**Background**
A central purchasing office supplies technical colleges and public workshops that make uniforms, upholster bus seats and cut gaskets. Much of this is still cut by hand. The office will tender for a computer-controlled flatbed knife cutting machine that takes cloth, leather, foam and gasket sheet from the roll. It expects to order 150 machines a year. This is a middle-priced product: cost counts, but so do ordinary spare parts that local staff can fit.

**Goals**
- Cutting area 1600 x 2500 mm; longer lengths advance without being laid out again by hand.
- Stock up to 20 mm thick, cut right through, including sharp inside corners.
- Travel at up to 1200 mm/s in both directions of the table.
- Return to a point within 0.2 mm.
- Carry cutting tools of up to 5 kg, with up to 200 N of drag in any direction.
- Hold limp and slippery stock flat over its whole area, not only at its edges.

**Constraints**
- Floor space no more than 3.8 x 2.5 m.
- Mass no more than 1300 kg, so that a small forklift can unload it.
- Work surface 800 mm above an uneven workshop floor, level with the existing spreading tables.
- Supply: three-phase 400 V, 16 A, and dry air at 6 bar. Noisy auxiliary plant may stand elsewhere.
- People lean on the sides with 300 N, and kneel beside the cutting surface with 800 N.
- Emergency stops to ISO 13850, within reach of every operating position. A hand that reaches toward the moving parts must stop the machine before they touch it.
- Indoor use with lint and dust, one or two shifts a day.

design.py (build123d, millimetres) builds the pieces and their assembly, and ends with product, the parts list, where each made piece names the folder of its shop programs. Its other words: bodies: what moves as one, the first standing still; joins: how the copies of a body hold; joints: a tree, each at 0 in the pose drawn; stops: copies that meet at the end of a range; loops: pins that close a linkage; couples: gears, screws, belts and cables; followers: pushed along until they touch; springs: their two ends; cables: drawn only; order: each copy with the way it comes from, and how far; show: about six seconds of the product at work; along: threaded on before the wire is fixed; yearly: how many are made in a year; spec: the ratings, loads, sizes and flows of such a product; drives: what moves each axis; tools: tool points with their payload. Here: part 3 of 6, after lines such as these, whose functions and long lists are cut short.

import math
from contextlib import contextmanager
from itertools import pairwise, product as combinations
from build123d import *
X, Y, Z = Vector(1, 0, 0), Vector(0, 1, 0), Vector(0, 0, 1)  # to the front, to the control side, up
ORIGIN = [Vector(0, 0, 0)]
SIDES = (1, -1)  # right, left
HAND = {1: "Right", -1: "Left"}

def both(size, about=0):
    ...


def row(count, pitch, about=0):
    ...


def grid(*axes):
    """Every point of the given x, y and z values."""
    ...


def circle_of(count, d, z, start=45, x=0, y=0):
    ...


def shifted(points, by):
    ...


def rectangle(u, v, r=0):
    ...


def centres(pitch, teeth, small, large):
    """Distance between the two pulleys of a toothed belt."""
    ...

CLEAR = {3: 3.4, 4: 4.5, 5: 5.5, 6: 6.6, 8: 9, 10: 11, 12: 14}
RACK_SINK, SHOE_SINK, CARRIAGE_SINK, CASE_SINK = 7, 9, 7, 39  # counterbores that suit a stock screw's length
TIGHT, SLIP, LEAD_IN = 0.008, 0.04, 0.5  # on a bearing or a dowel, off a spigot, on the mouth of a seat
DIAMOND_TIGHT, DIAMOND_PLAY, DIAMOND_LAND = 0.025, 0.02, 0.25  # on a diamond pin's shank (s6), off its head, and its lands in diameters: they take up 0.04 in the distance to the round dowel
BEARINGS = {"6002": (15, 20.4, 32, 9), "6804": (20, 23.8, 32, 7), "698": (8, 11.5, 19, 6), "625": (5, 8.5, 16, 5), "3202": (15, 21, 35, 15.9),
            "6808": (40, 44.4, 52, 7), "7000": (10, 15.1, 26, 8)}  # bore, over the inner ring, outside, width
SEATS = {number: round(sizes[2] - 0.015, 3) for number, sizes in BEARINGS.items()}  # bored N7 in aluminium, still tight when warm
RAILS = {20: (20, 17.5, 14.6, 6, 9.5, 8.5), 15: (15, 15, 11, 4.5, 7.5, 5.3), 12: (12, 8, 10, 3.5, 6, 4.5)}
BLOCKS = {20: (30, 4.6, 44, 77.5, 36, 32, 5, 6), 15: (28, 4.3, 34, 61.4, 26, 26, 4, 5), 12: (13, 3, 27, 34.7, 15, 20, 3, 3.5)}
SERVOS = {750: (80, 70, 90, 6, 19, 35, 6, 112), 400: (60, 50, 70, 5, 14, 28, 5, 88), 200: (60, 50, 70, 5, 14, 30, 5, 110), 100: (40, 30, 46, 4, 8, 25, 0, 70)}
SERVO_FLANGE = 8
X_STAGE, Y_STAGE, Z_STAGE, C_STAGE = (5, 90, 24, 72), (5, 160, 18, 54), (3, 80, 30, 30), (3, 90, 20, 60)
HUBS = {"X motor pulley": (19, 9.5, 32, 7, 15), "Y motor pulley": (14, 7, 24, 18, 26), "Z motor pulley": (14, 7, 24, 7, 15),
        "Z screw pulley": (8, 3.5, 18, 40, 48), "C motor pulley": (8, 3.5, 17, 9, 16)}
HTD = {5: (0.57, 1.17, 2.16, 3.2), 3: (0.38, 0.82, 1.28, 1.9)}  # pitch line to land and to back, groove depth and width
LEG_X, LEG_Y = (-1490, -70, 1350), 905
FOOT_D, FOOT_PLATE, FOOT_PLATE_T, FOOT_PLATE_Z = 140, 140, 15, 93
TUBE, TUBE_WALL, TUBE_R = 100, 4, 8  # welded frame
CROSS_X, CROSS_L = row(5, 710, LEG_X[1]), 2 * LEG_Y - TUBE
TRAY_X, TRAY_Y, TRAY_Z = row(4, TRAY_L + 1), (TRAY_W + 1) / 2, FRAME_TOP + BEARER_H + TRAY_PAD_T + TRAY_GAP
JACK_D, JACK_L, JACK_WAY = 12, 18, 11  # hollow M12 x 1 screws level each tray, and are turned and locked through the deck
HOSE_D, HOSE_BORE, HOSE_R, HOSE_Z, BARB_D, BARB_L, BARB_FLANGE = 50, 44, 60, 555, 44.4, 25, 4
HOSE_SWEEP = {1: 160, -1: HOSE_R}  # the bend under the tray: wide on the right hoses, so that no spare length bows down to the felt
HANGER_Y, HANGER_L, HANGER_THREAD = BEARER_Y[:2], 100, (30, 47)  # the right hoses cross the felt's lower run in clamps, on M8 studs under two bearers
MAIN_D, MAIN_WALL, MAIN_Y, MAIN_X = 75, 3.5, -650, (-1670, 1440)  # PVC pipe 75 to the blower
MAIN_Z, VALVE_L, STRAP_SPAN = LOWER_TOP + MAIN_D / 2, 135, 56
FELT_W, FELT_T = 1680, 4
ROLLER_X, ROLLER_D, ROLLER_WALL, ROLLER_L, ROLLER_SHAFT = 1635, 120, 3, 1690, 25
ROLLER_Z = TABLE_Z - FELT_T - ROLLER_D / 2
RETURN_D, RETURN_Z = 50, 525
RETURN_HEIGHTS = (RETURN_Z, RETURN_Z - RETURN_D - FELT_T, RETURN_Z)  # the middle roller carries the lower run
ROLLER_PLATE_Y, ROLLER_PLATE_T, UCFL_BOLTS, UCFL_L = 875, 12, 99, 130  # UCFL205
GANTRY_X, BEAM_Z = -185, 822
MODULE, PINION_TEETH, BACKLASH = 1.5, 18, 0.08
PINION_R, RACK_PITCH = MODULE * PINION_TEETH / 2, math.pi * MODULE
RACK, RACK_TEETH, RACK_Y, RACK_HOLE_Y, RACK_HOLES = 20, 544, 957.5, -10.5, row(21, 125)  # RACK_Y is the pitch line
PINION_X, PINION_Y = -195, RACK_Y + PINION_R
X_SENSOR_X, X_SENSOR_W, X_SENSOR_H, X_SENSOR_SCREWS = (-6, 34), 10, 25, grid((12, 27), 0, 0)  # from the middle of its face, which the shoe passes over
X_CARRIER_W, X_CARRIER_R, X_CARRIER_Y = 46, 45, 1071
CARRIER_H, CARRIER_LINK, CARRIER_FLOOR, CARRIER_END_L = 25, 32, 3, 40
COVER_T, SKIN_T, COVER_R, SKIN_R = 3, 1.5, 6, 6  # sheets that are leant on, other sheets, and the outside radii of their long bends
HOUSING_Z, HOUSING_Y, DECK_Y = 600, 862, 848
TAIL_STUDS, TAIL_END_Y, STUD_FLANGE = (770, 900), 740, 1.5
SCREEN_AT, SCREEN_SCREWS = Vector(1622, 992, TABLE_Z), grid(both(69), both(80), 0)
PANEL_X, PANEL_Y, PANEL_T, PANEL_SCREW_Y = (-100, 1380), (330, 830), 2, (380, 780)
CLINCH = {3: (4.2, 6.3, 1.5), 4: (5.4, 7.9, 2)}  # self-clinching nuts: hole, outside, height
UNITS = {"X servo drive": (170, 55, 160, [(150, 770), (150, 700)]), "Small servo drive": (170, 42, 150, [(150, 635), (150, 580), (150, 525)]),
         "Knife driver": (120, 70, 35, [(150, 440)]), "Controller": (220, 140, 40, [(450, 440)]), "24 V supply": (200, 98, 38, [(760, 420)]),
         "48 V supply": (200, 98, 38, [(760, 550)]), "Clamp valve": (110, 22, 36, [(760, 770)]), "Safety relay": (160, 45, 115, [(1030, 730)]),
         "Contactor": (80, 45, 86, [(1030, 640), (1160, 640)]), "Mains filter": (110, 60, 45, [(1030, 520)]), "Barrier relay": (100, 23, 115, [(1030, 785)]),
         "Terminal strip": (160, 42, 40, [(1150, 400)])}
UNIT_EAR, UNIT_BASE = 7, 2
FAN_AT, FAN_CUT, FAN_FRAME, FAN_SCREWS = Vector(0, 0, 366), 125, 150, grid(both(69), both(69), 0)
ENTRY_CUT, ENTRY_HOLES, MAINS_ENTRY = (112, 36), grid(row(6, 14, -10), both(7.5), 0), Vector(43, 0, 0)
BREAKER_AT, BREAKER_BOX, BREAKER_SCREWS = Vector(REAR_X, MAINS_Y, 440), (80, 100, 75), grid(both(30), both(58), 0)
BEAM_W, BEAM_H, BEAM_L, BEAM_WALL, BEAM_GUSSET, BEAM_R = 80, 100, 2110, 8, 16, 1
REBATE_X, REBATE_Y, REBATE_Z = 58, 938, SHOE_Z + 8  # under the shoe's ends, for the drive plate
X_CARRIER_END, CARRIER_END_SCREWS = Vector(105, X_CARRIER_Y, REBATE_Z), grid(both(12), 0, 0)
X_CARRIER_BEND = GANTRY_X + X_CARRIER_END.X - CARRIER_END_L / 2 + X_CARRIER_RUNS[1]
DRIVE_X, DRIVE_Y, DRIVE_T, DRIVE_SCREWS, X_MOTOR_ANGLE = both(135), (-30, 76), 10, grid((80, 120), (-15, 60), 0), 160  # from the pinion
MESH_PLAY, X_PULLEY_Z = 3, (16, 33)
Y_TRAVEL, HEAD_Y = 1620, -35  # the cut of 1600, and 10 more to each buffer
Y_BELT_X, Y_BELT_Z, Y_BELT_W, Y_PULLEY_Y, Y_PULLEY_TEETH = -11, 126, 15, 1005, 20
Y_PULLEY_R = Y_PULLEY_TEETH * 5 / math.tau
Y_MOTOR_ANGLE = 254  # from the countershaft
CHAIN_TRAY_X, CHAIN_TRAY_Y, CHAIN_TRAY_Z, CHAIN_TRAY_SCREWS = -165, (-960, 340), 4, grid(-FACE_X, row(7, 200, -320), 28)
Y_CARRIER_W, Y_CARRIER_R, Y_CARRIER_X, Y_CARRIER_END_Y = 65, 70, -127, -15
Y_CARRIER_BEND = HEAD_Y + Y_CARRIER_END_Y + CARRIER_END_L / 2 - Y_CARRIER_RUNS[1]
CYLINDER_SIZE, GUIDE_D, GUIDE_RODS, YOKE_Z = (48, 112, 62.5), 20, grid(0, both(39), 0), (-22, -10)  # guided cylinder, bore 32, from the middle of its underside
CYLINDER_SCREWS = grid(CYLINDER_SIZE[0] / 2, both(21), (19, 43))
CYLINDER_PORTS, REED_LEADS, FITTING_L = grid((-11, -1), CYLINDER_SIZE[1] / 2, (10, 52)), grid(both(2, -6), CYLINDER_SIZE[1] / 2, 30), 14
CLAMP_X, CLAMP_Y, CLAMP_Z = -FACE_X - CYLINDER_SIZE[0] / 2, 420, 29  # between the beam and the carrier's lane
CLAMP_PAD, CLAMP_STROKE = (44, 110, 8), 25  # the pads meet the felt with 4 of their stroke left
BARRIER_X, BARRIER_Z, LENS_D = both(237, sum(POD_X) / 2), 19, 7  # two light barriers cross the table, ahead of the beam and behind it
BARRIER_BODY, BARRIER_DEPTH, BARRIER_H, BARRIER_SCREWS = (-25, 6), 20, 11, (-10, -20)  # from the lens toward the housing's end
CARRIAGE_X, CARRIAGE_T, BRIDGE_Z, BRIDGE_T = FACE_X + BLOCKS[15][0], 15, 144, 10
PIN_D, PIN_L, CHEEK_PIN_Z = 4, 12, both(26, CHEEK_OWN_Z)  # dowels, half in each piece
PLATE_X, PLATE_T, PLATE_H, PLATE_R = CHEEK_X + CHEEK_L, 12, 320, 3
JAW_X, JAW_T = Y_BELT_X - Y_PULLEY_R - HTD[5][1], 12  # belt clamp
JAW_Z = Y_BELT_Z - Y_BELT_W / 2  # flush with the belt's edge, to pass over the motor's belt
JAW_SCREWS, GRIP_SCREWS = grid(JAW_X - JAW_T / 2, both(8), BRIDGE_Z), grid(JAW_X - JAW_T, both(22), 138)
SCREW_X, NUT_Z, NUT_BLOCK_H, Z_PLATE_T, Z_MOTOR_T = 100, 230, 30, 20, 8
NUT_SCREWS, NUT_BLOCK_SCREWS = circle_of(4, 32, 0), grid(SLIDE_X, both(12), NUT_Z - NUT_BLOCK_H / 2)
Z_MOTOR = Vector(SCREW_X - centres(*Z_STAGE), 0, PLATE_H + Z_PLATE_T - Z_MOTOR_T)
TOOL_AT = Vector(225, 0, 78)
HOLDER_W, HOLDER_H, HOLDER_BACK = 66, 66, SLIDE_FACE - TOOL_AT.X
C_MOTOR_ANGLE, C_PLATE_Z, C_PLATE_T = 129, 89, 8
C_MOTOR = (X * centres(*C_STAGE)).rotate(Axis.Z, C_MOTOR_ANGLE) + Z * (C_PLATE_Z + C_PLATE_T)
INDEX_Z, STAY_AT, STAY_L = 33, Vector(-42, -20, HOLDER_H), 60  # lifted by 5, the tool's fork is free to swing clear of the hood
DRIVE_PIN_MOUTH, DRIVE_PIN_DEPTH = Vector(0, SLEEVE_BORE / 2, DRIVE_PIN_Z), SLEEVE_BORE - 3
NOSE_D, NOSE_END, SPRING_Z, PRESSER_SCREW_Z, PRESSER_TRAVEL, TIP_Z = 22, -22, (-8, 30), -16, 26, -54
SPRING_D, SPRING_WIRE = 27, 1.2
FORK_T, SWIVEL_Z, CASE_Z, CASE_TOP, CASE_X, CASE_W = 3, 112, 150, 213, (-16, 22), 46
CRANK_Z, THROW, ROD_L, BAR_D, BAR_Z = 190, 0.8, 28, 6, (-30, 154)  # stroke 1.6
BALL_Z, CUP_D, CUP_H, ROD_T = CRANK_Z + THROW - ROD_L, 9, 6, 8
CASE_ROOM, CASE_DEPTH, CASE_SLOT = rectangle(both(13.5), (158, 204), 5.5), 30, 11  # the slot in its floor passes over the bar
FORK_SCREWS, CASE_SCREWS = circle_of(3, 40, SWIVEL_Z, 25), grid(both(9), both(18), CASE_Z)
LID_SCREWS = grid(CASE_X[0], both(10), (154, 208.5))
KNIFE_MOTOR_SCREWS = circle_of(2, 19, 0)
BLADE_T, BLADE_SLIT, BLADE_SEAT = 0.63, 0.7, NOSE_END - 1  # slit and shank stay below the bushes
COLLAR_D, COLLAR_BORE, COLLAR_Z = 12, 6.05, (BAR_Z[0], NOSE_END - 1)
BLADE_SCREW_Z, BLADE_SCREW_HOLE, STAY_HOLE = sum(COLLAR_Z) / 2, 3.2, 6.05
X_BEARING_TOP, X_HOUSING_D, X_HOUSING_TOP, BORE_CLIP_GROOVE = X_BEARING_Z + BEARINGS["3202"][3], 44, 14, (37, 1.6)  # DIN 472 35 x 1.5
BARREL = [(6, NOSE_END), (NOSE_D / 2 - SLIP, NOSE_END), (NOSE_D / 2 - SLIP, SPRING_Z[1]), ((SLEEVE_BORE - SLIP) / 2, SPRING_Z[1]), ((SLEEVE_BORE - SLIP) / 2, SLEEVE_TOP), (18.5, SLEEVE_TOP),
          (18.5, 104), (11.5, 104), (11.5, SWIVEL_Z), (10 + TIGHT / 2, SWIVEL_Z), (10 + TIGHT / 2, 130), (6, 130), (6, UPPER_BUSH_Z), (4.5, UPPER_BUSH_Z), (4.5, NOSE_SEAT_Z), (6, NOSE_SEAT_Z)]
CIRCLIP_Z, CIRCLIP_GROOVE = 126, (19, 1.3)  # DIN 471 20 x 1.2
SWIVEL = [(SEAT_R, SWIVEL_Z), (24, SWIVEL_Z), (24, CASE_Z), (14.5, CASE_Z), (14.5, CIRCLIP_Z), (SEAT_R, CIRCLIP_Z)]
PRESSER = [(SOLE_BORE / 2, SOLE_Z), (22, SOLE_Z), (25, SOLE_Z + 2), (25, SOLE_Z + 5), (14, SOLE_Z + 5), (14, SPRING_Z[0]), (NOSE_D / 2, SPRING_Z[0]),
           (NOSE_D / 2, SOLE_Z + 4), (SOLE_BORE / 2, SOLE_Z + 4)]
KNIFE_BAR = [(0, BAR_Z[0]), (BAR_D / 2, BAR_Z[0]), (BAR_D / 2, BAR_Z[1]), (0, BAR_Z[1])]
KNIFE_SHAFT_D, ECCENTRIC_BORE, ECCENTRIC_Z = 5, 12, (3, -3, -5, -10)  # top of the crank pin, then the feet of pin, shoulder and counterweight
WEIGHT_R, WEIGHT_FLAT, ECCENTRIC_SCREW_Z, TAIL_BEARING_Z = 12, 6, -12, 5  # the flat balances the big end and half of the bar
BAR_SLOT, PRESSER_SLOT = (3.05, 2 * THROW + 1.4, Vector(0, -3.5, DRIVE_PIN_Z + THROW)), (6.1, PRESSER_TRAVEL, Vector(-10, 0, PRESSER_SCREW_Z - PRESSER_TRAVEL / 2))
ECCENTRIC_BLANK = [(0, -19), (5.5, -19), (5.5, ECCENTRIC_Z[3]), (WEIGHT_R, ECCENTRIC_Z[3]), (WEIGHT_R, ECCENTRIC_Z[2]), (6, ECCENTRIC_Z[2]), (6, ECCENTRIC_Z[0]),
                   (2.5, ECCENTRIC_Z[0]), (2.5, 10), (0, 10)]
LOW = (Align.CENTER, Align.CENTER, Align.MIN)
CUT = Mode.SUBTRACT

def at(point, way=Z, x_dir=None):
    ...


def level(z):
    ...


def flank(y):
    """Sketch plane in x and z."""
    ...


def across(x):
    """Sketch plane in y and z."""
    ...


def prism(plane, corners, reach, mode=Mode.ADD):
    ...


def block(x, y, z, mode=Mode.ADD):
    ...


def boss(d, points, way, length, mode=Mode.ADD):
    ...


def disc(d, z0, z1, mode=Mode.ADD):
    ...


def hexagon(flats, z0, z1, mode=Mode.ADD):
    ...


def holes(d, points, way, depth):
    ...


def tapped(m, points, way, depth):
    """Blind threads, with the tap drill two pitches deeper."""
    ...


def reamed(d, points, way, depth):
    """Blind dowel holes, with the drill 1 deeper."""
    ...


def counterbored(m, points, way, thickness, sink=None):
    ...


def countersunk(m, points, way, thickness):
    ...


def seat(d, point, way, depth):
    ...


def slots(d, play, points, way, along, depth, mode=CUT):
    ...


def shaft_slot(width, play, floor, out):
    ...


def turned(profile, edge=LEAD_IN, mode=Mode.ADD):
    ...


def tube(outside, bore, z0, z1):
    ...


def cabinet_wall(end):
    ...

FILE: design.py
def make_barrel():
    with BuildPart() as barrel:
        turned(BARREL)
        turned(rectangle((CIRCLIP_GROOVE[0] / 2, 12), (CIRCLIP_Z, CIRCLIP_Z + CIRCLIP_GROOVE[1])), 0, CUT)
        holes(3, [DRIVE_PIN_MOUTH], -Y, DRIVE_PIN_DEPTH)  # the pin is shut in between its floor and the lock ring
        holes(3, [Z * PRESSER_SCREW_Z], -X, NOSE_D)
    return barrel.part


def make_swivel():
    with BuildPart() as swivel:
        turned(SWIVEL)
        tapped(3, FORK_SCREWS, Z, 6)
        tapped(3, CASE_SCREWS, -Z, 7)
    return swivel.part


def make_fork():
    stay = Vector(STAY_AT.X, STAY_AT.Y)
    with BuildPart() as fork:  # keeps the motor from turning, and the bearings in the swivel
        with BuildSketch(Plane(Z * SWIVEL_Z, stay, Z)):
            Circle(24)
            Rectangle(stay.length + 5, 16, align=(Align.MIN, Align.CENTER))
            Circle(14.5, mode=CUT)
            with Locations((stay.length + 4, 0)):
                SlotCenterToCenter(10, 6.3, mode=CUT)
        extrude(amount=-FORK_T)
        countersunk(3, shifted(FORK_SCREWS, -Z * FORK_T), Z, FORK_T)
    return fork.part


def knife_motor_screws(x):
    return [Vector(x, p.X, CRANK_Z + p.Y) for p in KNIFE_MOTOR_SCREWS]


def case_outline():
    return [(-CASE_W / 2, CASE_Z), (CASE_W / 2, CASE_Z), (CASE_W / 2, CASE_TOP, 1.5), (-CASE_W / 2, CASE_TOP, 1.5)]


def make_crank_case():
    with BuildPart() as case:
        prism(across(CASE_X[0]), case_outline(), X * (CASE_X[1] - CASE_X[0]))
        prism(across(CASE_X[0]), CASE_ROOM, X * CASE_DEPTH, CUT)
        block((CASE_X[0], CASE_X[0] + CASE_DEPTH), both(CASE_SLOT / 2), (CASE_Z, CRANK_Z), CUT)
        holes(13, grid(CASE_X[1], 0, CRANK_Z), -X, 8)  # the motor's pilot
        holes(CLEAR[3], knife_motor_screws(CASE_X[1]), -X, 8)
        counterbored(3, shifted(CASE_SCREWS, Z * (CASE_TOP - CASE_Z)), -Z, CASE_TOP - CASE_Z, CASE_SINK)
        tapped(3, LID_SCREWS, X, 6)
    return case.part


def make_crank_lid():
    with BuildPart() as lid:
        prism(across(CASE_X[0]), case_outline(), -X * 5)
        boss(2 * (CASE_ROOM[1][0] - SLIP), grid(CASE_X[0], 0, CRANK_Z), X, -TAIL_BEARING_Z - CASE_X[0])
        seat(SEATS["625"], Vector(-TAIL_BEARING_Z, 0, CRANK_Z), -X, 5)  # 625 bearing
        holes(13, grid(-TAIL_BEARING_Z, 0, CRANK_Z), -X, 7)
        countersunk(3, shifted(LID_SCREWS, -X * 5), X, 5)
    return lid.part


def make_eccentric():
    top, foot, shoulder, weight = ECCENTRIC_Z
    with BuildPart() as eccentric:
        turned(ECCENTRIC_BLANK, 0.3)
        disc(14, shoulder, top, CUT)
        block((WEIGHT_FLAT, WEIGHT_R), both(WEIGHT_R), (weight, shoulder), CUT)
        boss(10, [Vector(THROW, 0, shoulder)], Z, foot - shoulder)
        boss(8 + TIGHT, [Vector(THROW, 0, foot)], Z, top - foot)  # 698 bearing
        reamed(KNIFE_SHAFT_D, [Z * ECCENTRIC_BLANK[0][1]], Z, ECCENTRIC_BORE)
        holes(3, [Z * ECCENTRIC_SCREW_Z], -X, 6)
    return eccentric.part


def make_connecting_rod():
    foot = ROD_L - CUP_H
    with BuildPart() as rod:
        with BuildSketch(level(-ROD_T / 2)) as shape:
            Circle(12)
            Rectangle(foot, CUP_D, align=(Align.MAX, Align.CENTER))
            fillet([v for v in shape.vertices() if -foot + 1 < v.X < 0], 4.5)
        extrude(amount=ROD_T)
        seat(SEATS["698"], Z * ROD_T / 2, -Z, ROD_T / 2 - ECCENTRIC_Z[1])  # 698 bearing
        disc(17, *both(ROD_T / 2), CUT)
        tapped(4, [-X * foot], X, 8.5)
    return rod.part


def make_knife_bar():
    with BuildPart() as bar:
        turned(KNIFE_BAR, 0)
        tapped(3, [Z * BAR_Z[1]], -Z, 7.5)
        shaft_slot(*BAR_SLOT, Y)  # the drive pin steers the bar
        block(both(BAR_D), both(BLADE_SLIT / 2), (BAR_Z[0], BLADE_SEAT), CUT)
        holes(BLADE_SCREW_HOLE, [Z * BLADE_SCREW_Z], Y, BAR_D)
    return bar.part


def make_blade_collar():
    with BuildPart() as collar:  # closes the slit, and so backs the blade against the cut
        disc(COLLAR_D, *COLLAR_Z)
        seat(COLLAR_BORE, Z * COLLAR_Z[1], -Z, COLLAR_Z[1] - COLLAR_Z[0])
        holes(3, [Z * BLADE_SCREW_Z], Y, COLLAR_D)
    return collar.part


def make_presser_foot():
    with BuildPart() as foot:
        turned(PRESSER)
        shaft_slot(*PRESSER_SLOT, -X)
        holes(5, [Z * (BLADE_SCREW_Z - THROW)], Y, NOSE_D)  # the key reaches the blade's screw
    return foot.part


def make_presser_spring():
    return tube(SPRING_D, SPRING_D - 2 * SPRING_WIRE, 0, SPRING_Z[1] - SPRING_Z[0])

# ======== Bought: fasteners and bearings ========

def make_screw(kind, m, length):
    key = {3: 2.5, 4: 3, 5: 4, 6: 5, 8: 6, 10: 8, 12: 10}[m]
    shank = [(0, -length), (0.4 * m, -length), (m / 2, 0.1 * m - length)]
    with BuildPart() as screw:
        if kind == "Cap":
            r = {3: 5.5, 4: 7, 5: 8.5, 6: 10, 8: 13, 10: 16, 12: 18}[m] / 2
            turned(shank + [(m / 2, 0), (r, 0), (r, m), (0, m)], 0)
            hexagon(key, m / 2, m, CUT)
        elif kind == "Button":
            turned(shank + [(m / 2, 0), (0.95 * m, 0), (0.95 * m, 0.1 * m), (0.5 * m, 0.55 * m), (0, 0.55 * m)], 0)
            hexagon(0.6 * m, 0.15 * m, m, CUT)
        elif kind == "Countersunk":
            turned(shank + [(m / 2, -0.62 * m), (1.12 * m, 0), (0, 0)], 0)
            hexagon(0.65 * m, -0.45 * m, 0, CUT)
        elif kind == "Hexagon":
            turned(shank + [(m / 2, 0), (0, 0)], 0)
            hexagon(13, 0, 5.3)
        else:
            turned(shank + [(m / 2, 0), (0, 0)], 0)
            hexagon(m / 2, -0.45 * length, 0, CUT)
    return screw.part


def make_thumb_screw():
    with BuildPart() as screw:
        turned([(0, -4), (1.5, -4), (1.5, 0), (3, 0), (3, 5), (6, 5), (6, 7.5), (0, 7.5)], 0.3)
    return screw.part


def make_nut(m, flats, height):
    with BuildPart() as nut:
        hexagon(flats, 0, height)
        disc(m, 0, height, CUT)
    return nut.part


def make_ring_nut(m, outside, height):
    with BuildPart() as nut:
        disc(outside, 0, height)
        disc(m, 0, height, CUT)
        with PolarLocations(outside / 2, 4):
            Box(3, 3, 2 * height, mode=CUT)
    return nut.part


def make_clinch_nut(m):
    hole, outside, height = CLINCH[m]
    with BuildPart() as nut:
        turned([(m / 2, -0.9), (hole / 2, -0.9), (hole / 2, 0), (outside / 2, 0), (outside / 2, height), (m / 2, height)], 0)
    return nut.part


def make_weld_stud():
    with BuildPart() as stud:
        disc(13, 0, STUD_FLANGE)
        disc(5, 0, 25)
    return stud.part


def make_standoff(m, length, stud):
    with BuildPart() as post:
        hexagon({3: 5.5, 4: 7}[m], 0, length)
        disc(m, -stud, 0)
        disc(m, length - 2 * m, length, CUT)
    return post.part


def make_pin(d, length, edge=0.4):
    with BuildPart() as pin:
        turned([(0, 0), (d / 2, 0), (d / 2, length), (0, length)], edge)
    return pin.part


def make_diamond_pin(d, length):
    """A round shank, and a head that is relieved along x and bears on two lands."""
    middle, shank, head, land = length / 2, (d + DIAMOND_TIGHT) / 2, (d - DIAMOND_PLAY) / 2, DIAMOND_LAND * d / 2
    relief = [(land, head), (0.75 * head, 0), (land, -head), (d, -head), (d, head)]
    with BuildPart() as pin:
        turned([(0, 0), (shank, 0), (shank, middle), (head, middle), (head, length), (0, length)], 0.4)
        for side in SIDES:
            prism(level(middle), [(side * x, side * y) for x, y in relief], Z * middle, CUT)
    return pin.part


def make_drive_pin():
    with BuildPart() as pin:
        add(make_pin(3, 32))
        disc(3.04, 20, DRIVE_PIN_DEPTH)  # its three ridges, as they sit in the hole
    return pin.part


def make_key(size, length):
    with BuildPart() as key:
        slots(size, length - size, ORIGIN, Z, X, size, Mode.ADD)
    return key.part


def make_inner_ring(number):
    bore, ring, _, width = BEARINGS[number]
    return tube(ring, bore, 0, width)


def make_outer_ring(number):
    _, ring, outside, width = BEARINGS[number]
    return tube(outside, ring + 0.1, 0, width)


def make_flange_unit():
    with BuildPart() as housing:
        with BuildSketch():
            Circle(34)
            SlotOverall(UCFL_L, UCFL_L - UCFL_BOLTS)
            Polygon((55, 14.4), (13, 31.4), (-13, 31.4), (-55, 14.4), (-55, -14.4), (-13, -31.4), (13, -31.4), (55, -14.4), align=None)
        extrude(amount=14)
        disc(62, 14, 27)
        disc(33.8, 0, 27, CUT)
        holes(16, grid(both(UCFL_BOLTS / 2), 0, 0), Z, 14)
    return housing.part


def make_flange_unit_ring():
    with BuildPart() as ring:
        disc(33.7, 1.7, 35.8)
        disc(ROLLER_SHAFT, 0, 36, CUT)
        holes(6, [Z * 31], X, 20)
    return ring.part


def make_buffer(d, height, m, stud):
    with BuildPart() as buffer:
        turned([(0, -stud), (m / 2, -stud), (m / 2, 0), (d / 2, 0), (d / 2, height), (0, height)])
    return buffer.part


def make_tube_plug(w, h):
    with BuildPart() as plug:
        prism(level(0), rectangle(both(w / 2), both(h / 2), TUBE_R), Z * 4)
        for wall, mode in ((TUBE_WALL - SLIP / 2, Mode.ADD), (TUBE_WALL + 2.5, CUT)):
            prism(level(0), rectangle(both(w / 2 - wall), both(h / 2 - wall), TUBE_R - wall), -Z * 18, mode)
    return plug.part


def make_foot():
    with BuildPart() as foot:
        turned([(0, 0), (FOOT_D / 2, 0, 3), (FOOT_D / 2, 32, 5), (FOOT_D / 2 - 10, 32), (40, 43, 40), (12, 45), (12, 160), (0, 160)], 0)
        turned(rectangle(both(1.5, FOOT_D / 2), (10, 12)), 0, CUT)  # seam between cap and sole
        hexagon(30, 43, 58)
    return foot.part


# ======== Bought: guides and drives ========

def rail_section(size, play=0):
    width, height, waist = RAILS[size][:3]
    half = [(width / 2, -play), (width / 2, 0.3 * height), (waist / 2, 0.45 * height), (waist / 2, 0.6 * height), (width / 2, 0.75 * height), (width / 2, height + play)]
    return [(y + play, z) for y, z in half] + [(-y - play, z) for y, z in half[::-1]]


def make_rail(size, length, places):
    _, height, _, hole, head, sink = RAILS[size]
    with BuildPart() as rail:
        prism(across(-length / 2), rail_section(size), X * length)
        holes(hole, grid(places, 0, height), -Z, height)
        holes(head, grid(places, 0, height), -Z, sink)
    return rail.part


def make_block(size):
    height, gap, width, length, along, over, m, deep = BLOCKS[size]
    with BuildPart() as carriage:
        block(both(length / 2), both(width / 2 - 0.5), (gap, height - 0.5))  # end caps with wipers
        block(both(length / 3), both(width / 2), (gap, height))
        prism(across(-length / 2), rail_section(size, 0.04), X * length, CUT)
        holes(m, grid(both(along / 2), both(over / 2), height), -Z, deep)
    return carriage.part


def make_rack():
    slope, half = math.tan(math.radians(20)), RACK_TEETH * RACK_PITCH / 2
    tip, root = RACK_PITCH / 4 - MODULE * slope, RACK_PITCH / 4 + 1.25 * MODULE * slope
    tooth = [(-root, -1.25 * MODULE), (-tip, MODULE), (tip, MODULE), (root, -1.25 * MODULE)]
    teeth = [(x + u, y) for x in row(RACK_TEETH, RACK_PITCH) for u, y in tooth]
    back = [(half, -1.25 * MODULE), (half, MODULE - RACK), (-half, MODULE - RACK), (-half, -1.25 * MODULE)]
    with BuildPart() as rack:
        extrude(Face(Wire.make_polygon(teeth + back)), RACK, dir=Z)
        with Locations(*grid(RACK_HOLES, RACK_HOLE_Y, RACK)):
            CounterBoreHole(3, 4.75, RACK_SINK, RACK)
    return rack.part


def make_servo(watts):
    size, pilot, circle, m, shaft, _, _, length = SERVOS[watts]
    corner = circle / math.sqrt(8) - 1.2 * m
    with BuildPart() as motor:
        prism(level(0), rectangle(both(size / 2), both(size / 2), 3), -Z * length)
        for x, y in combinations(SIDES, SIDES):
            block((x * corner, x * size), (y * corner, y * size), (-length, -SERVO_FLANGE), CUT)
        disc(pilot - SLIP, 0, 2.5)
        holes(CLEAR[m], circle_of(4, circle, 0), -Z, SERVO_FLANGE)
        disc(shaft + 0.1, -30, 3, CUT)
        block((size / 2, size / 2 + 12), both(10), (4 - length, 24 - length))  # keyed socket for power, brake and encoder
    return motor.part


def make_servo_shaft(watts):
    shaft, length, key = SERVOS[watts][4:7]
    with BuildPart() as rotor:
        turned([(0, -29.95), (shaft / 2, -29.95), (shaft / 2, length), (0, length)])
        if key:
            slots(key, length - 10 - key, [Z * (length / 2 + 3)], X, Z, shaft / 2 + 0.4 * key, Mode.ADD)
        else:
            block(both(shaft), (shaft / 2 - 0.5, shaft), (5, length), CUT)
    return rotor.part


def belt_point(stage, s, h):
    """The point s along a belt, from where it leaves the driving pulley, and h outside the pitch line. The driven pulley stands at the origin."""
    pitch, _, small, large = stage
    r1, r2, distance = small * pitch / math.tau, large * pitch / math.tau, centres(*stage)
    start = math.acos((r2 - r1) / distance)
    run = distance * math.sin(start)
    for centre, r, angle, wrap, next_centre, next_r in ((distance, r1, start, math.tau - 2 * start, 0, r2), (0, r2, -start, 2 * start, distance, r1)):
        if s < run:
            return centre + (r + h) * math.cos(angle) - s * math.sin(angle), (r + h) * math.sin(angle) + s * math.cos(angle)
        turn = angle + (s - run) / next_r
        s -= run + next_r * wrap
        if s < 0:
            return next_centre + (next_r + h) * math.cos(turn), (next_r + h) * math.sin(turn)


def band(circles, plane=Plane.XY):
    """The taut outline round circles (u, v, radius), anticlockwise."""
    normals = [math.atan2(b[1] - a[1], b[0] - a[0]) - math.acos((a[2] - b[2]) / math.dist(a[:2], b[:2])) for a, b in pairwise(circles + circles[:1])]

    def on(circle, angle):
        return circle[0] + circle[2] * math.cos(angle), circle[1] + circle[2] * math.sin(angle)

    with BuildSketch(plane) as sketch:
        with BuildLine():
            for k, (a, b) in enumerate(pairwise(circles + circles[:1])):
                wrap = (normals[k] - normals[k - 1]) % math.tau
                ThreePointArc(on(a, normals[k - 1]), on(a, normals[k] - wrap / 2), on(a, normals[k]))
                Line(on(a, normals[k]), on(b, normals[k]))
        make_face()
    return sketch.sketch


def make_belt(stage, width):
    pitch, teeth, small, large = stage
    land, back, depth, groove = HTD[pitch]
    tooth = [(-0.47 * groove, -land + 0.03), (-0.25 * groove, -land - 0.85 * depth), (0.25 * groove, -land - 0.85 * depth), (0.47 * groove, -land + 0.03)]
    inside = Wire.make_polygon([belt_point(stage, (k + 0.5) * pitch + u, h) for k in range(teeth) for u, h in tooth])
    outside = band([(0, 0, large * pitch / math.tau + back), (centres(*stage), 0, small * pitch / math.tau + back)])
    with BuildPart() as belt:
        extrude(Face(outside.wire(), [inside]), width, dir=Z)
    return belt.part


def groove_angle(stage, driven):
    """Where a groove of the pulley lies, from the line that runs from the driven pulley to the driving one."""
    pitch, teeth = stage[:2]
    k = math.ceil(centres(*stage) / pitch) + 1 if driven else teeth - 1
    x, y = belt_point(stage, (k + 0.5) * pitch, 0)
    return math.degrees(math.atan2(y, x - (0 if driven else centres(*stage))))


def pulley(pitch, teeth, face, bore, turn=0, hubs=(), key=0, set_screw=None, flanged=True):
    """An HTD pulley; face: where its teeth begin and end; hubs: diameter, from, to; set_screw: its height."""
    land, _, depth, groove = HTD[pitch]
    r = teeth * pitch / math.tau - land
    with BuildPart() as wheel:
        with BuildSketch(level(face[0])):
            Circle(r)
            with PolarLocations(r, teeth, turn):
                Polygon((0.1, -0.53 * groove), (0.1, 0.53 * groove), (-depth, 0.3 * groove), (-depth, -0.3 * groove), align=None, mode=CUT)
        extrude(amount=face[1] - face[0])
        for z in (face[0] - 1, face[1]) if flanged else ():
            disc(2 * r + 4.5, z, z + 1)
        for hub in hubs:
            disc(*hub)
        disc(bore, -200, 200, CUT)
        if key:
            block((0, bore / 2 + 0.46 * key), both(key / 2), both(200), CUT)
        if set_screw:
            holes(4, [Z * set_screw], Y, r + 5)
    return wheel.part


def hub_pulley(name, pitch, teeth, face, turn, key=0):
    bore, _, *hub = HUBS[name]
    return pulley(pitch, teeth, face, bore, turn, [hub], key, sum(hub[1:]) / 2)


def make_x_motor_pulley():
    return hub_pulley("X motor pulley", 5, X_STAGE[2], X_PULLEY_Z, groove_angle(X_STAGE, False), 6)


def make_x_wheel():
    return pulley(5, X_STAGE[3], X_PULLEY_Z, 15, groove_angle(X_STAGE, True), [(20, X_BEARING_TOP, X_PULLEY_Z[0])], 5)


def make_y_motor_pulley():
    return hub_pulley("Y motor pulley", 5, Y_STAGE[2], (7, 17), groove_angle(Y_STAGE, False), 5)


def make_y_wheel():
    return pulley(5, Y_STAGE[3], (5, 17), 15, groove_angle(Y_STAGE, True), [(20, 4, 5)], 5, flanged=False)


def make_y_drive_pulley():
    return pulley(5, Y_PULLEY_TEETH, (18, 34), 15, key=5)


def make_y_idler():
    return pulley(5, Y_PULLEY_TEETH, (18, 34), 12.1)


def make_y_idler_hub():
    with BuildPart() as hub:
        turned([(4, 16), (7, 16), (7, 16.95), (6, 16.95), (6, 35.05), (7, 35.05), (7, 36), (4, 36)], 0)
    return hub.part


def make_y_belt():
    land, back = HTD[5][:2]
    with BuildPart() as belt:
        with BuildSketch(level(-Y_BELT_W / 2)):
            SlotCenterToCenter(2 * Y_PULLEY_Y, 2 * (Y_PULLEY_R + back), rotation=90)
            SlotCenterToCenter(2 * Y_PULLEY_Y, 2 * (Y_PULLEY_R - land), rotation=90, mode=CUT)
        extrude(amount=Y_BELT_W)
    return belt.part


def make_belt_clamp_plate():
    face = Y_BELT_X - Y_PULLEY_R + HTD[5][0]
    with BuildPart() as plate:
        block((face, face + 8), both(30), (JAW_Z, BRIDGE_Z - 1))
        block((JAW_X, face), both(30), (Y_BELT_Z + 8, BRIDGE_Z - 1))
        for y in row(11, 5):
            block((face, face + HTD[5][2]), both(HTD[5][3] / 2, y), (JAW_Z, Y_BELT_Z + 8), CUT)
        holes(4, GRIP_SCREWS, X, 30)
    return plate.part


def make_z_motor_pulley():
    return hub_pulley("Z motor pulley", 3, Z_STAGE[2], (16, 27), groove_angle(Z_STAGE, False), 5)


def make_z_screw_pulley():
    return hub_pulley("Z screw pulley", 3, Z_STAGE[3], (28, 39), groove_angle(Z_STAGE, True))


def make_c_motor_pulley():
    return hub_pulley("C motor pulley", 3, C_STAGE[2], (17, 28), -groove_angle(C_STAGE, False))


def make_sleeve_pulley():
    return pulley(3, C_STAGE[3], (69, 80), 40, groove_angle(C_STAGE, True) + C_MOTOR_ANGLE - 90, [(44, HOLDER_H, 68)], 4)


def make_ball_screw():
    with BuildPart() as screw:
        turned([(0, -175), (6, -175), (6, 0), (5, 0), (5, 27), (4, 27), (4, 48), (0, 48)], 0.3)
        block(both(5), (3.5, 5), (38, 48), CUT)
    return screw.part


def make_ball_nut():
    with BuildPart() as nut:
        disc(40, 0, 10)
        block(both(15), both(20), (0, 10), Mode.INTERSECT)
        disc(24 - SLIP, -30, 0)
        disc(12.1, -30, 10, CUT)
        holes(CLEAR[4], NUT_SCREWS, Z, 10)
    return nut.part


def make_screw_lock_nut():
    with BuildPart() as nut:
        disc(14, 0, 1)
        hexagon(16, 1, 6)
        disc(10, 0, 6, CUT)
    return nut.part


def make_knife_motor():
    with BuildPart() as motor:
        prism(level(0), rectangle(both(21), both(21), 5), -Z * 70)
        for z in row(5, 9, -32):  # cooling grooves
            turned(rectangle((19, 40), both(2, z)), 0, CUT)
        disc(13 - SLIP, 0, 2)
        disc(5.1, -20, 2, CUT)
        holes(3, KNIFE_MOTOR_SCREWS, -Z, 6)
        disc(12, -70, -64, CUT)  # M12 socket
    return motor.part


def make_knife_motor_shaft():
    with BuildPart() as shaft:
        disc(5, -19.95, 14)
        block((2, 3), both(3), (4, 14), CUT)
    return shaft.part


def make_tool_plug():
    with BuildPart() as plug:
        turned([(0, -6), (6, -6), (6, 0), (8, 0), (8, 14), (5, 24), (0, 24)])
    return plug.part


def make_ball_stud():
    with BuildPart() as stud:
        disc(3, -6, 0)
        hexagon(5.5, 0, 2.5)
        disc(3, 0, BALL_Z - BAR_Z[1])
        with Locations(Z * (BALL_Z - BAR_Z[1])):
            Sphere(3)
    return stud.part


def make_ball_cup():
    with BuildPart() as cup:
        disc(CUP_D, -3.5, CUP_H - 3)
        hexagon(7, CUP_H - 3, CUP_H)
        disc(4, CUP_H, CUP_H + 7)
        Sphere(3 + SLIP / 2, mode=CUT)
        disc(3.8, -CUP_D, 0, CUT)
    return cup.part


def make_circlip():
    with BuildPart() as clip:
        add(tube(23.6, CIRCLIP_GROOVE[0], 0, 1.2))
        block((0, 15), both(1.5), (0, 1.2), CUT)
    return clip.part


def make_bore_circlip():
    with BuildPart() as clip:
        add(tube(BORE_CLIP_GROOVE[0], 30.2, 0, 1.5))
        block((0, 20), both(3), (0, 1.5), CUT)
    return clip.part


def make_blade():
    tip, heel = Vector(0, 0, TIP_Z), Vector(3, 0, BAR_Z[0])
    with BuildPart() as blade:
        prism(flank(0), [(tip.X, tip.Z), (heel.X, heel.Z), (3, BLADE_SEAT), (-3, BLADE_SEAT), (-3, TIP_Z + 6)], Y * BLADE_T)
        edge = Plane(tip - (heel - tip) * 0.1, Y, heel - tip)
        for y in (0, BLADE_T):  # bevelled on both faces
            prism(edge, [(BLADE_T / 2, -0.05), (y, 1.5), (y, -0.05)], (heel - tip) * 1.1, CUT)
    return blade.part


def make_air_cylinder():
    with BuildPart() as body:
        Box(*CYLINDER_SIZE, align=LOW)
        holes(GUIDE_D + 0.1, GUIDE_RODS, Z, CYLINDER_SIZE[2])
        disc(16.1, 0, 50.05, CUT)
        counterbored(6, shifted(CYLINDER_SCREWS, -X * CYLINDER_SIZE[0]), X, CYLINDER_SIZE[0])
        boss(9.5, CYLINDER_PORTS, Y, FITTING_L)  # a twin push-in fitting on each port
    return body.part


def make_piston_rod():
    with BuildPart() as rod:  # with its yoke and both guide rods, which take the felt's drag
        block(both(CLAMP_PAD[0] / 2), both(CLAMP_PAD[1] / 2), YOKE_Z)
        disc(16, YOKE_Z[1], 50)
        boss(GUIDE_D, shifted(GUIDE_RODS, Z * YOKE_Z[1]), Z, CYLINDER_SIZE[2] - YOKE_Z[1])
    return rod.part


def make_carrier(width, r, runs):
    """A cable carrier as it lies: the bend about the origin, the lower and the upper run toward -x."""
    def loop(half, y, mode):
        with BuildSketch(flank(y)) as side:
            Circle(r + half)
            Circle(r - half, mode=CUT)
            Rectangle(3 * r, 3 * r, align=(Align.MAX, Align.CENTER), mode=CUT)
            for run, z in zip(runs, both(r)):
                with Locations((0, z)):
                    Rectangle(run, 2 * half, align=(Align.MAX, Align.CENTER))
        extrude(side.sketch, 2 * y, dir=-Y, mode=mode)

    half = CARRIER_H / 2
    seams = [Pos(-x, 0, z + h) for run, z in zip(runs, both(r)) for x in range(CARRIER_LINK // 2, run - 20, CARRIER_LINK) for h in both(half)]
    seams += [Rot(0, angle, 0) * Pos(0, 0, r + h) for angle in range(15, 180, 25) for h in both(half)]
    with BuildPart() as carrier:
        loop(half, width / 2, Mode.ADD)
        loop(half - CARRIER_FLOOR, width / 2 - 3.5, CUT)
        with Locations(*seams):
            Box(6, width, 8, mode=CUT)
        block(both(20, -runs[0]), both(width / 2 - 3.5), (-r, half - r), CUT)  # the fixed end is open, for its screws and the cable ties
        countersunk(4, grid(10 - runs[0], both(9), CARRIER_FLOOR - r - half), -Z, CARRIER_FLOOR)
    return carrier.part


def make_carrier_end(width, height):
    with BuildPart() as end:
        block(both(CARRIER_END_L / 2), both(width / 2), (-height, 0))
        holes(4, CARRIER_END_SCREWS, -Z, 12)
    return end.part


def make_grommet(d, length, wall):
    """For a round hole, or for a slot with that length between its centres."""
    with BuildPart() as grommet:
        for size, z, depth, mode in ((d + 5, 0, 2, Mode.ADD), (d, -wall, wall, Mode.ADD), (d + 1.4, -wall - 1.5, 1.5, Mode.ADD), (d - 5, -wall - 1.5, wall + 3.5, CUT)):
            if length:
                slots(size, length, [Z * z], Z, X, depth, mode)
            else:
                disc(size, z, z + depth, mode)
    return grommet.part


# ======== Bought: conveyor and vacuum ========

def make_felt_belt():
    wheels = [(ROLLER_X, ROLLER_Z, ROLLER_D / 2), (-ROLLER_X, ROLLER_Z, ROLLER_D / 2), (LEG_X[0], RETURN_Z, RETURN_D / 2), (LEG_X[2], RETURN_Z, RETURN_D / 2)]
    with BuildPart() as belt:
        extrude(band([(x, z, r + FELT_T) for x, z, r in wheels], Plane.XZ), FELT_W / 2, both=True)
        extrude(band(wheels, Plane.XZ), FELT_W / 2, both=True, mode=CUT)
    return belt.part


def make_return_roller():
    half = ROLLER_L / 2
    with BuildPart() as roller:
        turned([(7.55, -half), (RETURN_D / 2, -half), (RETURN_D / 2, half), (7.55, half), (7.55, half - 15), (23, half - 15), (23, 15 - half), (7.55, 15 - half)], 0)
    return roller.part


def make_return_axle():
    with BuildPart() as axle:
        disc(15, -CROSS_L / 2, CROSS_L / 2)
        for end in SIDES:
            boss(20, [Z * end * CROSS_L / 2], -Z * end, (CROSS_L - ROLLER_L) / 2 - 0.1)
            holes(10, [Z * end * CROSS_L / 2], -Z * end, 20)
    return axle.part


def make_levelling_screw():
    with BuildPart() as screw:
        turned(rectangle((CLEAR[6] / 2, JACK_D / 2), (0, JACK_L)))
        hexagon(7, JACK_L - 6, JACK_L, CUT)
    return screw.part


def make_hose(side):
    inlet, top = MAIN_Y - VALVE_L - 1, TRAY_Z - BARB_FLANGE - 1
    with BuildPart() as hose:
        with BuildLine(Plane.YZ) as way:
            FilletPolyline((side * TRAY_Y, top), (side * TRAY_Y, HOSE_Z), (-LEG_Y, HOSE_Z), (-LEG_Y, MAIN_Z), (inlet, MAIN_Z), radius=(HOSE_SWEEP[side], HOSE_R, HOSE_R))
        with BuildSketch(Plane((0, side * TRAY_Y, top))):
            Circle(HOSE_D / 2)
            Circle(HOSE_BORE / 2, mode=CUT)
        sweep(path=way.wire())
    return hose.part


def make_hose_tail():
    with BuildPart() as tail:
        disc(HOSE_D, -12, 0)
        hexagon(60, 0, BARB_FLANGE)
        disc(BARB_D, BARB_FLANGE, BARB_FLANGE + BARB_L)
        disc(40, -12, BARB_FLANGE + BARB_L, CUT)
    return tail.part


def make_hose_clip():
    with BuildPart() as clip:
        disc(HOSE_D + 1, *both(4.5))
        boss(9, grid(HOSE_D / 2 + 4.5, -11, 0), Y, 22)  # worm
        disc(HOSE_D - 0.4, *both(4.5), CUT)
    return clip.part


def make_hanger_stud():
    with BuildPart() as stud:
        disc(10, 0, 3)  # weld collar
        disc(8, 0, HANGER_L)
    return stud.part


def make_hose_hanger():
    with BuildPart() as hanger:
        boss(HOSE_D + 8, [-Y * 10], Y, 20)
        block(both(44), both(10), both(3))  # ears
        boss(10, grid(both(37), 0, -7), Z, 14)  # closing screws
        hexagon(13, HOSE_D / 2, HANGER_THREAD[1])
        disc(8, *HANGER_THREAD, CUT)
        holes(HOSE_D - 0.4, [-Y * 10], Y, 20)
    return hanger.part


def make_zone_valve():
    with BuildPart() as valve:
        boss(62, ORIGIN, -Y, VALVE_L)
        block(both(34), both(22, -90), both(34))
        boss(36, [-Y * 90], Z, 90)  # solenoid
        boss(BARB_D, [-Y * VALVE_L], -Y, BARB_L)
        holes(40, ORIGIN, -Y, VALVE_L + BARB_L)
        holes(MAIN_D + 0.1, [-X * 50], X, 100)  # saddle
    return valve.part


def make_pipe_cap():
    with BuildPart() as cap:
        disc(MAIN_D + 9, -30, 5)
        disc(MAIN_D + 0.1, -30, 0, CUT)
    return cap.part


def make_pipe_strap():
    r = MAIN_D / 2
    with BuildPart() as strap:
        with BuildSketch(across(-12)):
            with Locations((0, -r)):
                SlotCenterToCenter(MAIN_D, MAIN_D + 4, rotation=90)
                Rectangle(2 * STRAP_SPAN + 20, 4)
                SlotCenterToCenter(MAIN_D, MAIN_D, rotation=90, mode=CUT)
                Rectangle(200, 100, align=(Align.CENTER, Align.MAX), mode=CUT)
        extrude(amount=24)
        holes(CLEAR[5], grid(0, both(STRAP_SPAN), -r), Z, 2)
    return strap.part


# ======== Bought: controls and electrics ========

def make_unit(name):
    length, width, height, _ = UNITS[name]
    with BuildPart() as unit:
        Box(length + 4 * UNIT_EAR, width, UNIT_BASE, align=LOW)
        Box(length, width, height - 8, align=LOW)
        Box(length - 16, 14, height, align=LOW)  # plugs and terminals
        holes(CLEAR[4], grid(both(length / 2 + UNIT_EAR), 0, 0), Z, UNIT_BASE)
    return unit.part


def make_breaker():
    width, height, depth = BREAKER_BOX
    with BuildPart() as box:
        prism(level(0), rectangle(both(width / 2 - 0.5), both(height / 2 - 0.5), 3), -Z * depth)
        prism(level(0), rectangle(both(width / 2 + 6), both(height / 2 + 16), 5), Z * 4)
        prism(level(4), rectangle(both(width / 2), both(height / 2 - 15), 5), Z * 14)  # flap
        holes(CLEAR[4], BREAKER_SCREWS, Z, 4)
    return box.part


def make_filter(depth):
    """A louvred frame, and behind it the room that the fan takes."""
    with BuildPart() as unit:
        prism(level(0), rectangle(both(FAN_FRAME / 2), both(FAN_FRAME / 2), 4), Z * 4)
        prism(level(0), rectangle(both(FAN_CUT / 2 - 0.5), both(FAN_CUT / 2 - 0.5), 3), -Z * depth)
        disc(FAN_CUT - 9, -depth, 0, CUT)
        slots(6, 104, grid(0, row(11, 10), 0), Z, X, 4)
        holes(CLEAR[4], FAN_SCREWS, Z, 4)
    return unit.part


def make_entry_plate():
    with BuildPart() as plate:
        for more, z, depth in ((4, 0, 3), (0, -PANEL_T, PANEL_T), (0.7, -PANEL_T - 1.5, 1.5)):
            prism(level(z), rectangle(both(ENTRY_CUT[0] / 2 + more), both(ENTRY_CUT[1] / 2 + more), 2 + more), Z * depth)
        holes(9.5, shifted(ENTRY_HOLES, Z * 3), -Z, 7)
        holes(14, [MAINS_ENTRY + Z * 3], -Z, 7)
    return plate.part


def panel_device(m, depth, front):
    """A round unit with a threaded neck behind its collar; front: the collar's profile from the panel outward."""
    with BuildPart() as device:
        turned([(0, -depth), (m / 2 - 1, -depth), (m / 2 - 1, -12), (m / 2, -12), (m / 2, 0), *front], 0)
    return device.part


def make_stop_button():
    return panel_device(22, 45, [(15, 0), (15, 8, 1), (0, 8)])


def make_stop_mushroom():
    with BuildPart() as head:
        turned([(0, 8), (10, 8), (10, 14), (20, 14, 1), (20, 25, 6), (0, 27)], 0)
    return head.part


def make_push_button():
    return panel_device(22, 40, [(15, 0), (15, 9, 1.5), (12, 9), (12, 12, 1), (0, 12)])


def make_small_button():
    return panel_device(16, 28, [(9.5, 0), (9, 2), (6.5, 2), (6.5, 5, 1), (0, 5)])


def make_light_sensor():
    return panel_device(18, 45, [(15, 0), (15, 14, 5), (0, 14)])


def make_barrier_eye():
    with BuildPart() as eye:
        block(BARRIER_BODY, both(BARRIER_H / 2), (0, BARRIER_DEPTH))
        disc(LENS_D - 1, -1, 0)
        holes(3, grid(BARRIER_SCREWS, 0, 0), Z, 6)
    return eye.part


def make_x_sensor():
    with BuildPart() as sensor:
        block(X_SENSOR_X, both(X_SENSOR_W / 2), (0, X_SENSOR_H))
        counterbored(3, shifted(X_SENSOR_SCREWS, Z * X_SENSOR_H), -Z, X_SENSOR_H)
    return sensor.part


def make_data_port():
    return panel_device(22, 30, [(15, 0), (15, 8, 2), (0, 8)])


def make_signal_socket():
    return panel_device(16, 16, [(10, 0), (10, 4), (6.5, 4), (6.5, 1), (0, 1)])


def make_tool_socket():
    return panel_device(16, 14, [(9.5, 0), (9.5, 12), (7.5, 12), (7.5, 30), (5, 36), (0, 36)])


def make_air_inlet():
    return panel_device(16, 22, [(10, 0), (10, 5), (7, 5), (7, 14), (0, 14)])


def make_mains_gland():
    with BuildPart() as gland:
        turned([(7, -10), (12.5, -10), (12.5, 0), (15, 0), (15, 28, 6), (7, 28)], 0)
    return gland.part


def make_gauge():
    with BuildPart() as gauge:
        add(panel_device(22, 25, [(36, 0), (36, 16, 2), (30, 16), (30, 12), (0, 12)]))
        with Locations(Z * 12), PolarLocations(25, 11, -45, 270, endpoint=True):
            Box(5, 1, 0.6, mode=CUT)
        disc(2.02, 12, 14)  # spindle
    return gauge.part


def make_gauge_hand():
    with BuildPart() as hand:
        disc(6, 12, 14)
        prism(level(13), [(-8, -5), (-5, -8), (17, 16), (16, 17)], Z * 1)
        disc(2, 12, 14, CUT)
    return hand.part


def rear_mounted(size, depth):
    with BuildPart() as body:
        prism(level(-SKIN_T), rectangle(both(size / 2), both(size / 2), 5), -Z * depth)
        disc(22, -SKIN_T, 10)
    return body.part


def make_regulator():
    return rear_mounted(40, 55)


def make_regulator_knob():
    with BuildPart() as knob:
        turned([(11, 0), (19, 0), (19, 8), (17, 8), (16, 38, 3), (0, 38), (0, 11), (11, 11)], 0)
        holes(4, circle_of(10, 35, 12), Z, 30)
    return knob.part


def make_main_switch():
    return rear_mounted(56, 65)


def make_switch_knob():
    with BuildPart() as knob:
        turned([(11, 0), (30, 0), (30, 14, 3), (0, 14), (0, 11), (11, 11)], 0)
        prism(level(14), rectangle(both(6), both(26), 4), Z * 16)
    return knob.part


def make_touch_screen():
    with BuildPart() as screen:
        prism(level(0), rectangle(both(76), both(104), 4), Z * 10)
        block(both(61), both(92), (-24, 0))
        block(both(53.5), both(81.5), (9, 10), CUT)
        holes(4, SCREEN_SCREWS, Z, 7)
    return screen.part


def make_screen_glass():
    with BuildPart() as glass:
        block(both(52), both(80), (9, 10))
    return glass.part


def make_earth_lug(m):
    with BuildPart() as lug:
        disc(9, 0, 1)
        block((0, 18), both(2.5), (0, 1))
        block((9, 18), both(2.5), (0, 5))
        disc(m + 0.3, 0, 1, CUT)
    return lug.part


# ======== Putting it together ========

PLACES, BODIES, JOINS, SCREWS, ORDER = {}, {"frame": []}, [], {}, []
BENCHES, TAKE_UP_BLOCKS, HERE = [ORDER], {}, Location()
GANTRY_PINS, HEAD_PINS = ("Dowel", "Diamond pin"), ("Head dowel", "Head diamond pin")
HALF_TURN, TURNED_OVER = {1: HERE, -1: Rot(0, 0, 180)}, {1: HERE, -1: Rot(180, 0, 0)}


def xyz(vector):
    return [round(c, 4) + 0.0 for c in vector]


def put(copies, *moves, **how):
    """A step of the order; the moves lead from the copies' place outward."""
    if len(moves) == 1:
        how.update({"from": xyz(moves[0].normalized()), "travel": round(moves[0].length, 1)})
    elif moves:
        how["path"] = [xyz(move) for move in moves]
    BENCHES[-1].append({"put": copies, **how})
    return copies


def join(kind, copies, *others):
    JOINS.extend([copy, other, kind] for copy in copies for other in others)


@contextmanager
def bench(name, *moves):
    """What is built aside, and then put in as one."""
    BENCHES.append([])
    yield
    steps = BENCHES.pop()
    BENCHES[-1].append({"group": name, "steps": steps})
    put(["@" + name], *moves)


class Site:
    """A body, and an origin from which its copies are placed."""

    def __init__(self, body, origin=HERE):
        self.body, self.origin = body, origin

    def to(self, place=HERE, body=None):
        return Site(body or self.body, self.origin * Location(place))

    def point(self, point=ORIGIN[0]):
        return (self.origin * Location(point)).position

    def way(self, move):
        return self.point(move) - self.point()

    def place(self, name, places=HERE):
        known, copies = PLACES.setdefault(name, []), []
        for place in places if isinstance(places, list) else [places]:
            known.append(self.origin * Location(place))
            copies.append(f"{name}-{len(known)}")
        BODIES.setdefault(self.body, []).extend(copies)
        return copies

    def fit(self, name, places=HERE, *moves, in_place=None, **joins):
        copies = put(self.place(name, places), *map(self.way, moves), **({"in_place": in_place} if in_place else {}))
        for kind, others in joins.items():
            join(kind, copies, *others)
        return copies

    def screws(self, kind, m, length, points, out, lift=0, travel=None, then=()):
        """Screws whose heads bear so far out from the points. On the gantry, head, tool and rollers they go in with medium thread locker."""
        name = f"{kind} screw M{m}x{length}"
        SCREWS[name] = (kind, m, length)
        return self.fit(name, [at(p + out * lift, out) for p in points], out * (travel or length + m + 4), *then)

    def nuts(self, name, points, out, lift=0, travel=20):
        return self.fit(name, [at(p + out * lift, out) for p in points], out * travel)

    def pins(self, points, out, work, names=HEAD_PINS, depth=PIN_L / 2, along=None):
        """A round dowel and a diamond pin, pressed into the work; the diamond's lands lie across the line that joins them."""
        for name, point in zip(names, points):
            self.fit(name, at(point - out * depth, out, along or points[1] - points[0]), out * 2 * depth, press=work)

    def bearing(self, number, z, out, housing, shaft_body, preload=0, travel=20):
        """Presses a bearing into its housing, and gives the inner ring."""
        outer, inner = self.place(f"Outer ring {number}", Z * z), self.to(body=shaft_body).place(f"Inner ring {number}", Z * (z + preload))
        put(outer + inner, self.way(out * travel))
        join("press", outer, *housing)
        return inner

    def servo(self, axis, turn, rotor):
        put(self.place(f"{axis} servo", Rot(0, 0, turn)) + rotor.place(f"{axis} servo shaft"), self.way(-Z * 45))

    def device(self, name, m, points, out, wall, *parts):
        """Units that a ring nut holds in a panel, with their other parts."""
        places = [at(p, out, -X if out.Y > 0 else None) for p in points]
        copies = put([copy for part in (name, *parts) for copy in self.place(part, places)], self.way(out * 60))
        self.nuts(f"Ring nut M{m}", points, -out, wall, 50)
        return copies

    def stop_button(self, point, out, wall):
        self.device("Stop button", 22, [point], out, wall, "Stop mushroom")

    def earth_stud(self, point, out, work, tail=-X):
        self.fit("Weld stud", at(point, out), out * 20, weld=work)
        self.fit("Earth lug M5", at(point + out * STUD_FLANGE, out, tail), out * 30)
        self.nuts("Nut M5", [point], out, STUD_FLANGE + 1, 30)

    def carrier(self, name, place, move, points, sheet, length):
        """A cable carrier, with its fixed end bolted through a sheet."""
        self.fit(name, place, move)
        self.screws("Countersunk", 4, length, points, Z, sheet + CARRIER_FLOOR)
        self.nuts("Nut M4", points, -Z)

    def bolted(self, name, points, sheet):
        """A unit whose frame is bolted on a sheet."""
        self.fit(name, HERE, Z * 90)
        self.screws("Button", 4, 12, points, Z, 4)
        self.nuts("Nut M4", points, -Z, sheet, 12)

    def pulley(self, name):
        _, shaft, _, start, end = HUBS[name]
        self.fit(name, HERE, Z * 35)
        self.screws("Set", 4, 5, [Z * (start + end) / 2], Y, shaft + 5)

    def keyed(self, keyway, top, *wheels):
        """A key, the wheels on it and the shaft's end screw."""
        self.fit("Key 5x5x20", at(keyway[2], X, Z), X * 5, Z * 30)
        for wheel in wheels:
            self.fit(wheel, HERE, Z * 40)
        self.fit("End washer", Z * top, Z * 10)
        self.screws("Button", 5, 10, [Z * top], Z, 1.5)


FRAME = Site("frame")
GANTRY = Site("gantry", Pos(GANTRY_X, 0, BEAM_Z))
HEAD = GANTRY.to(Y * HEAD_Y, "carriage")
SLIDE = HEAD.to(body="slide")
TOOL = SLIDE.to(TOOL_AT)
SPINDLE, KNIFE_DRIVE, KNIFE = (TOOL.to(body=name) for name in ("spindle", "knife drive", "knife"))
CRANK = TOOL.to(at(Z * CRANK_Z, -X, Z), "crank")
ROD = CRANK.to(X * THROW, "rod")
X_DRIVES = {side: GANTRY.to(Pos(PINION_X, side * PINION_Y, REBATE_Z - DRIVE_T)) for side in SIDES}
PINIONS = {side: X_DRIVES[side].to(Rot(0, 0, side * X_MOTOR_ANGLE), f"{HAND[side]} pinion".lower()) for side in SIDES}
X_ROTORS = {side: PINIONS[side].to(X * centres(*X_STAGE), f"{HAND[side]} x rotor".lower()) for side in SIDES}
Y_DRIVE, Y_RETURN = (GANTRY.to(Pos(Y_BELT_X, side * Y_PULLEY_Y, BEAM_H)) for side in SIDES)
Y_SHAFT, Y_IDLER = Y_DRIVE.to(Rot(0, 0, Y_MOTOR_ANGLE), "countershaft"), Y_RETURN.to(body="idler")
Y_ROTOR = Y_SHAFT.to(X * centres(*Y_STAGE), "y rotor")

Z_SCREW = HEAD.to(Pos(SCREW_X, 0, PLATE_H) * Rot(0, 0, 180), "ball screw")
Z_ROTOR = HEAD.to(Pos(Z_MOTOR) * Rot(0, 0, 180), "z rotor")
C_ROTOR = TOOL.to(at(C_MOTOR, -Z, X.rotate(Axis.Z, C_MOTOR_ANGLE)), "c rotor")
CLAMPS = {side: GANTRY.to(Pos(CLAMP_X, side * CLAMP_Y, CLAMP_Z), f"{HAND[side]} clamp".lower()) for side in SIDES}
END_ROLLERS = {end: Site(name, at(Vector(end * ROLLER_X, 0, ROLLER_Z), Y, X)) for end, name in ((1, "front roller"), (-1, "rear roller"))}
RETURN_ROLLERS = [Site(f"return roller {k}", at(Vector(x, 0, z), Y, X)) for k, (x, z) in enumerate(zip(LEG_X, RETURN_HEIGHTS), 1)]
X_CARRIER_AT = Vector(X_CARRIER_BEND, X_CARRIER_Y, HOUSING_Z + COVER_T + CARRIER_H / 2 + X_CARRIER_R)
Y_CARRIER_AT = Vector(Y_CARRIER_X, Y_CARRIER_BEND, CHAIN_TRAY_Z + SKIN_T + CARRIER_H / 2 + Y_CARRIER_R)
CABINET_WALLS = {end: FRAME.to(cabinet_wall(end)) for end in SIDES}
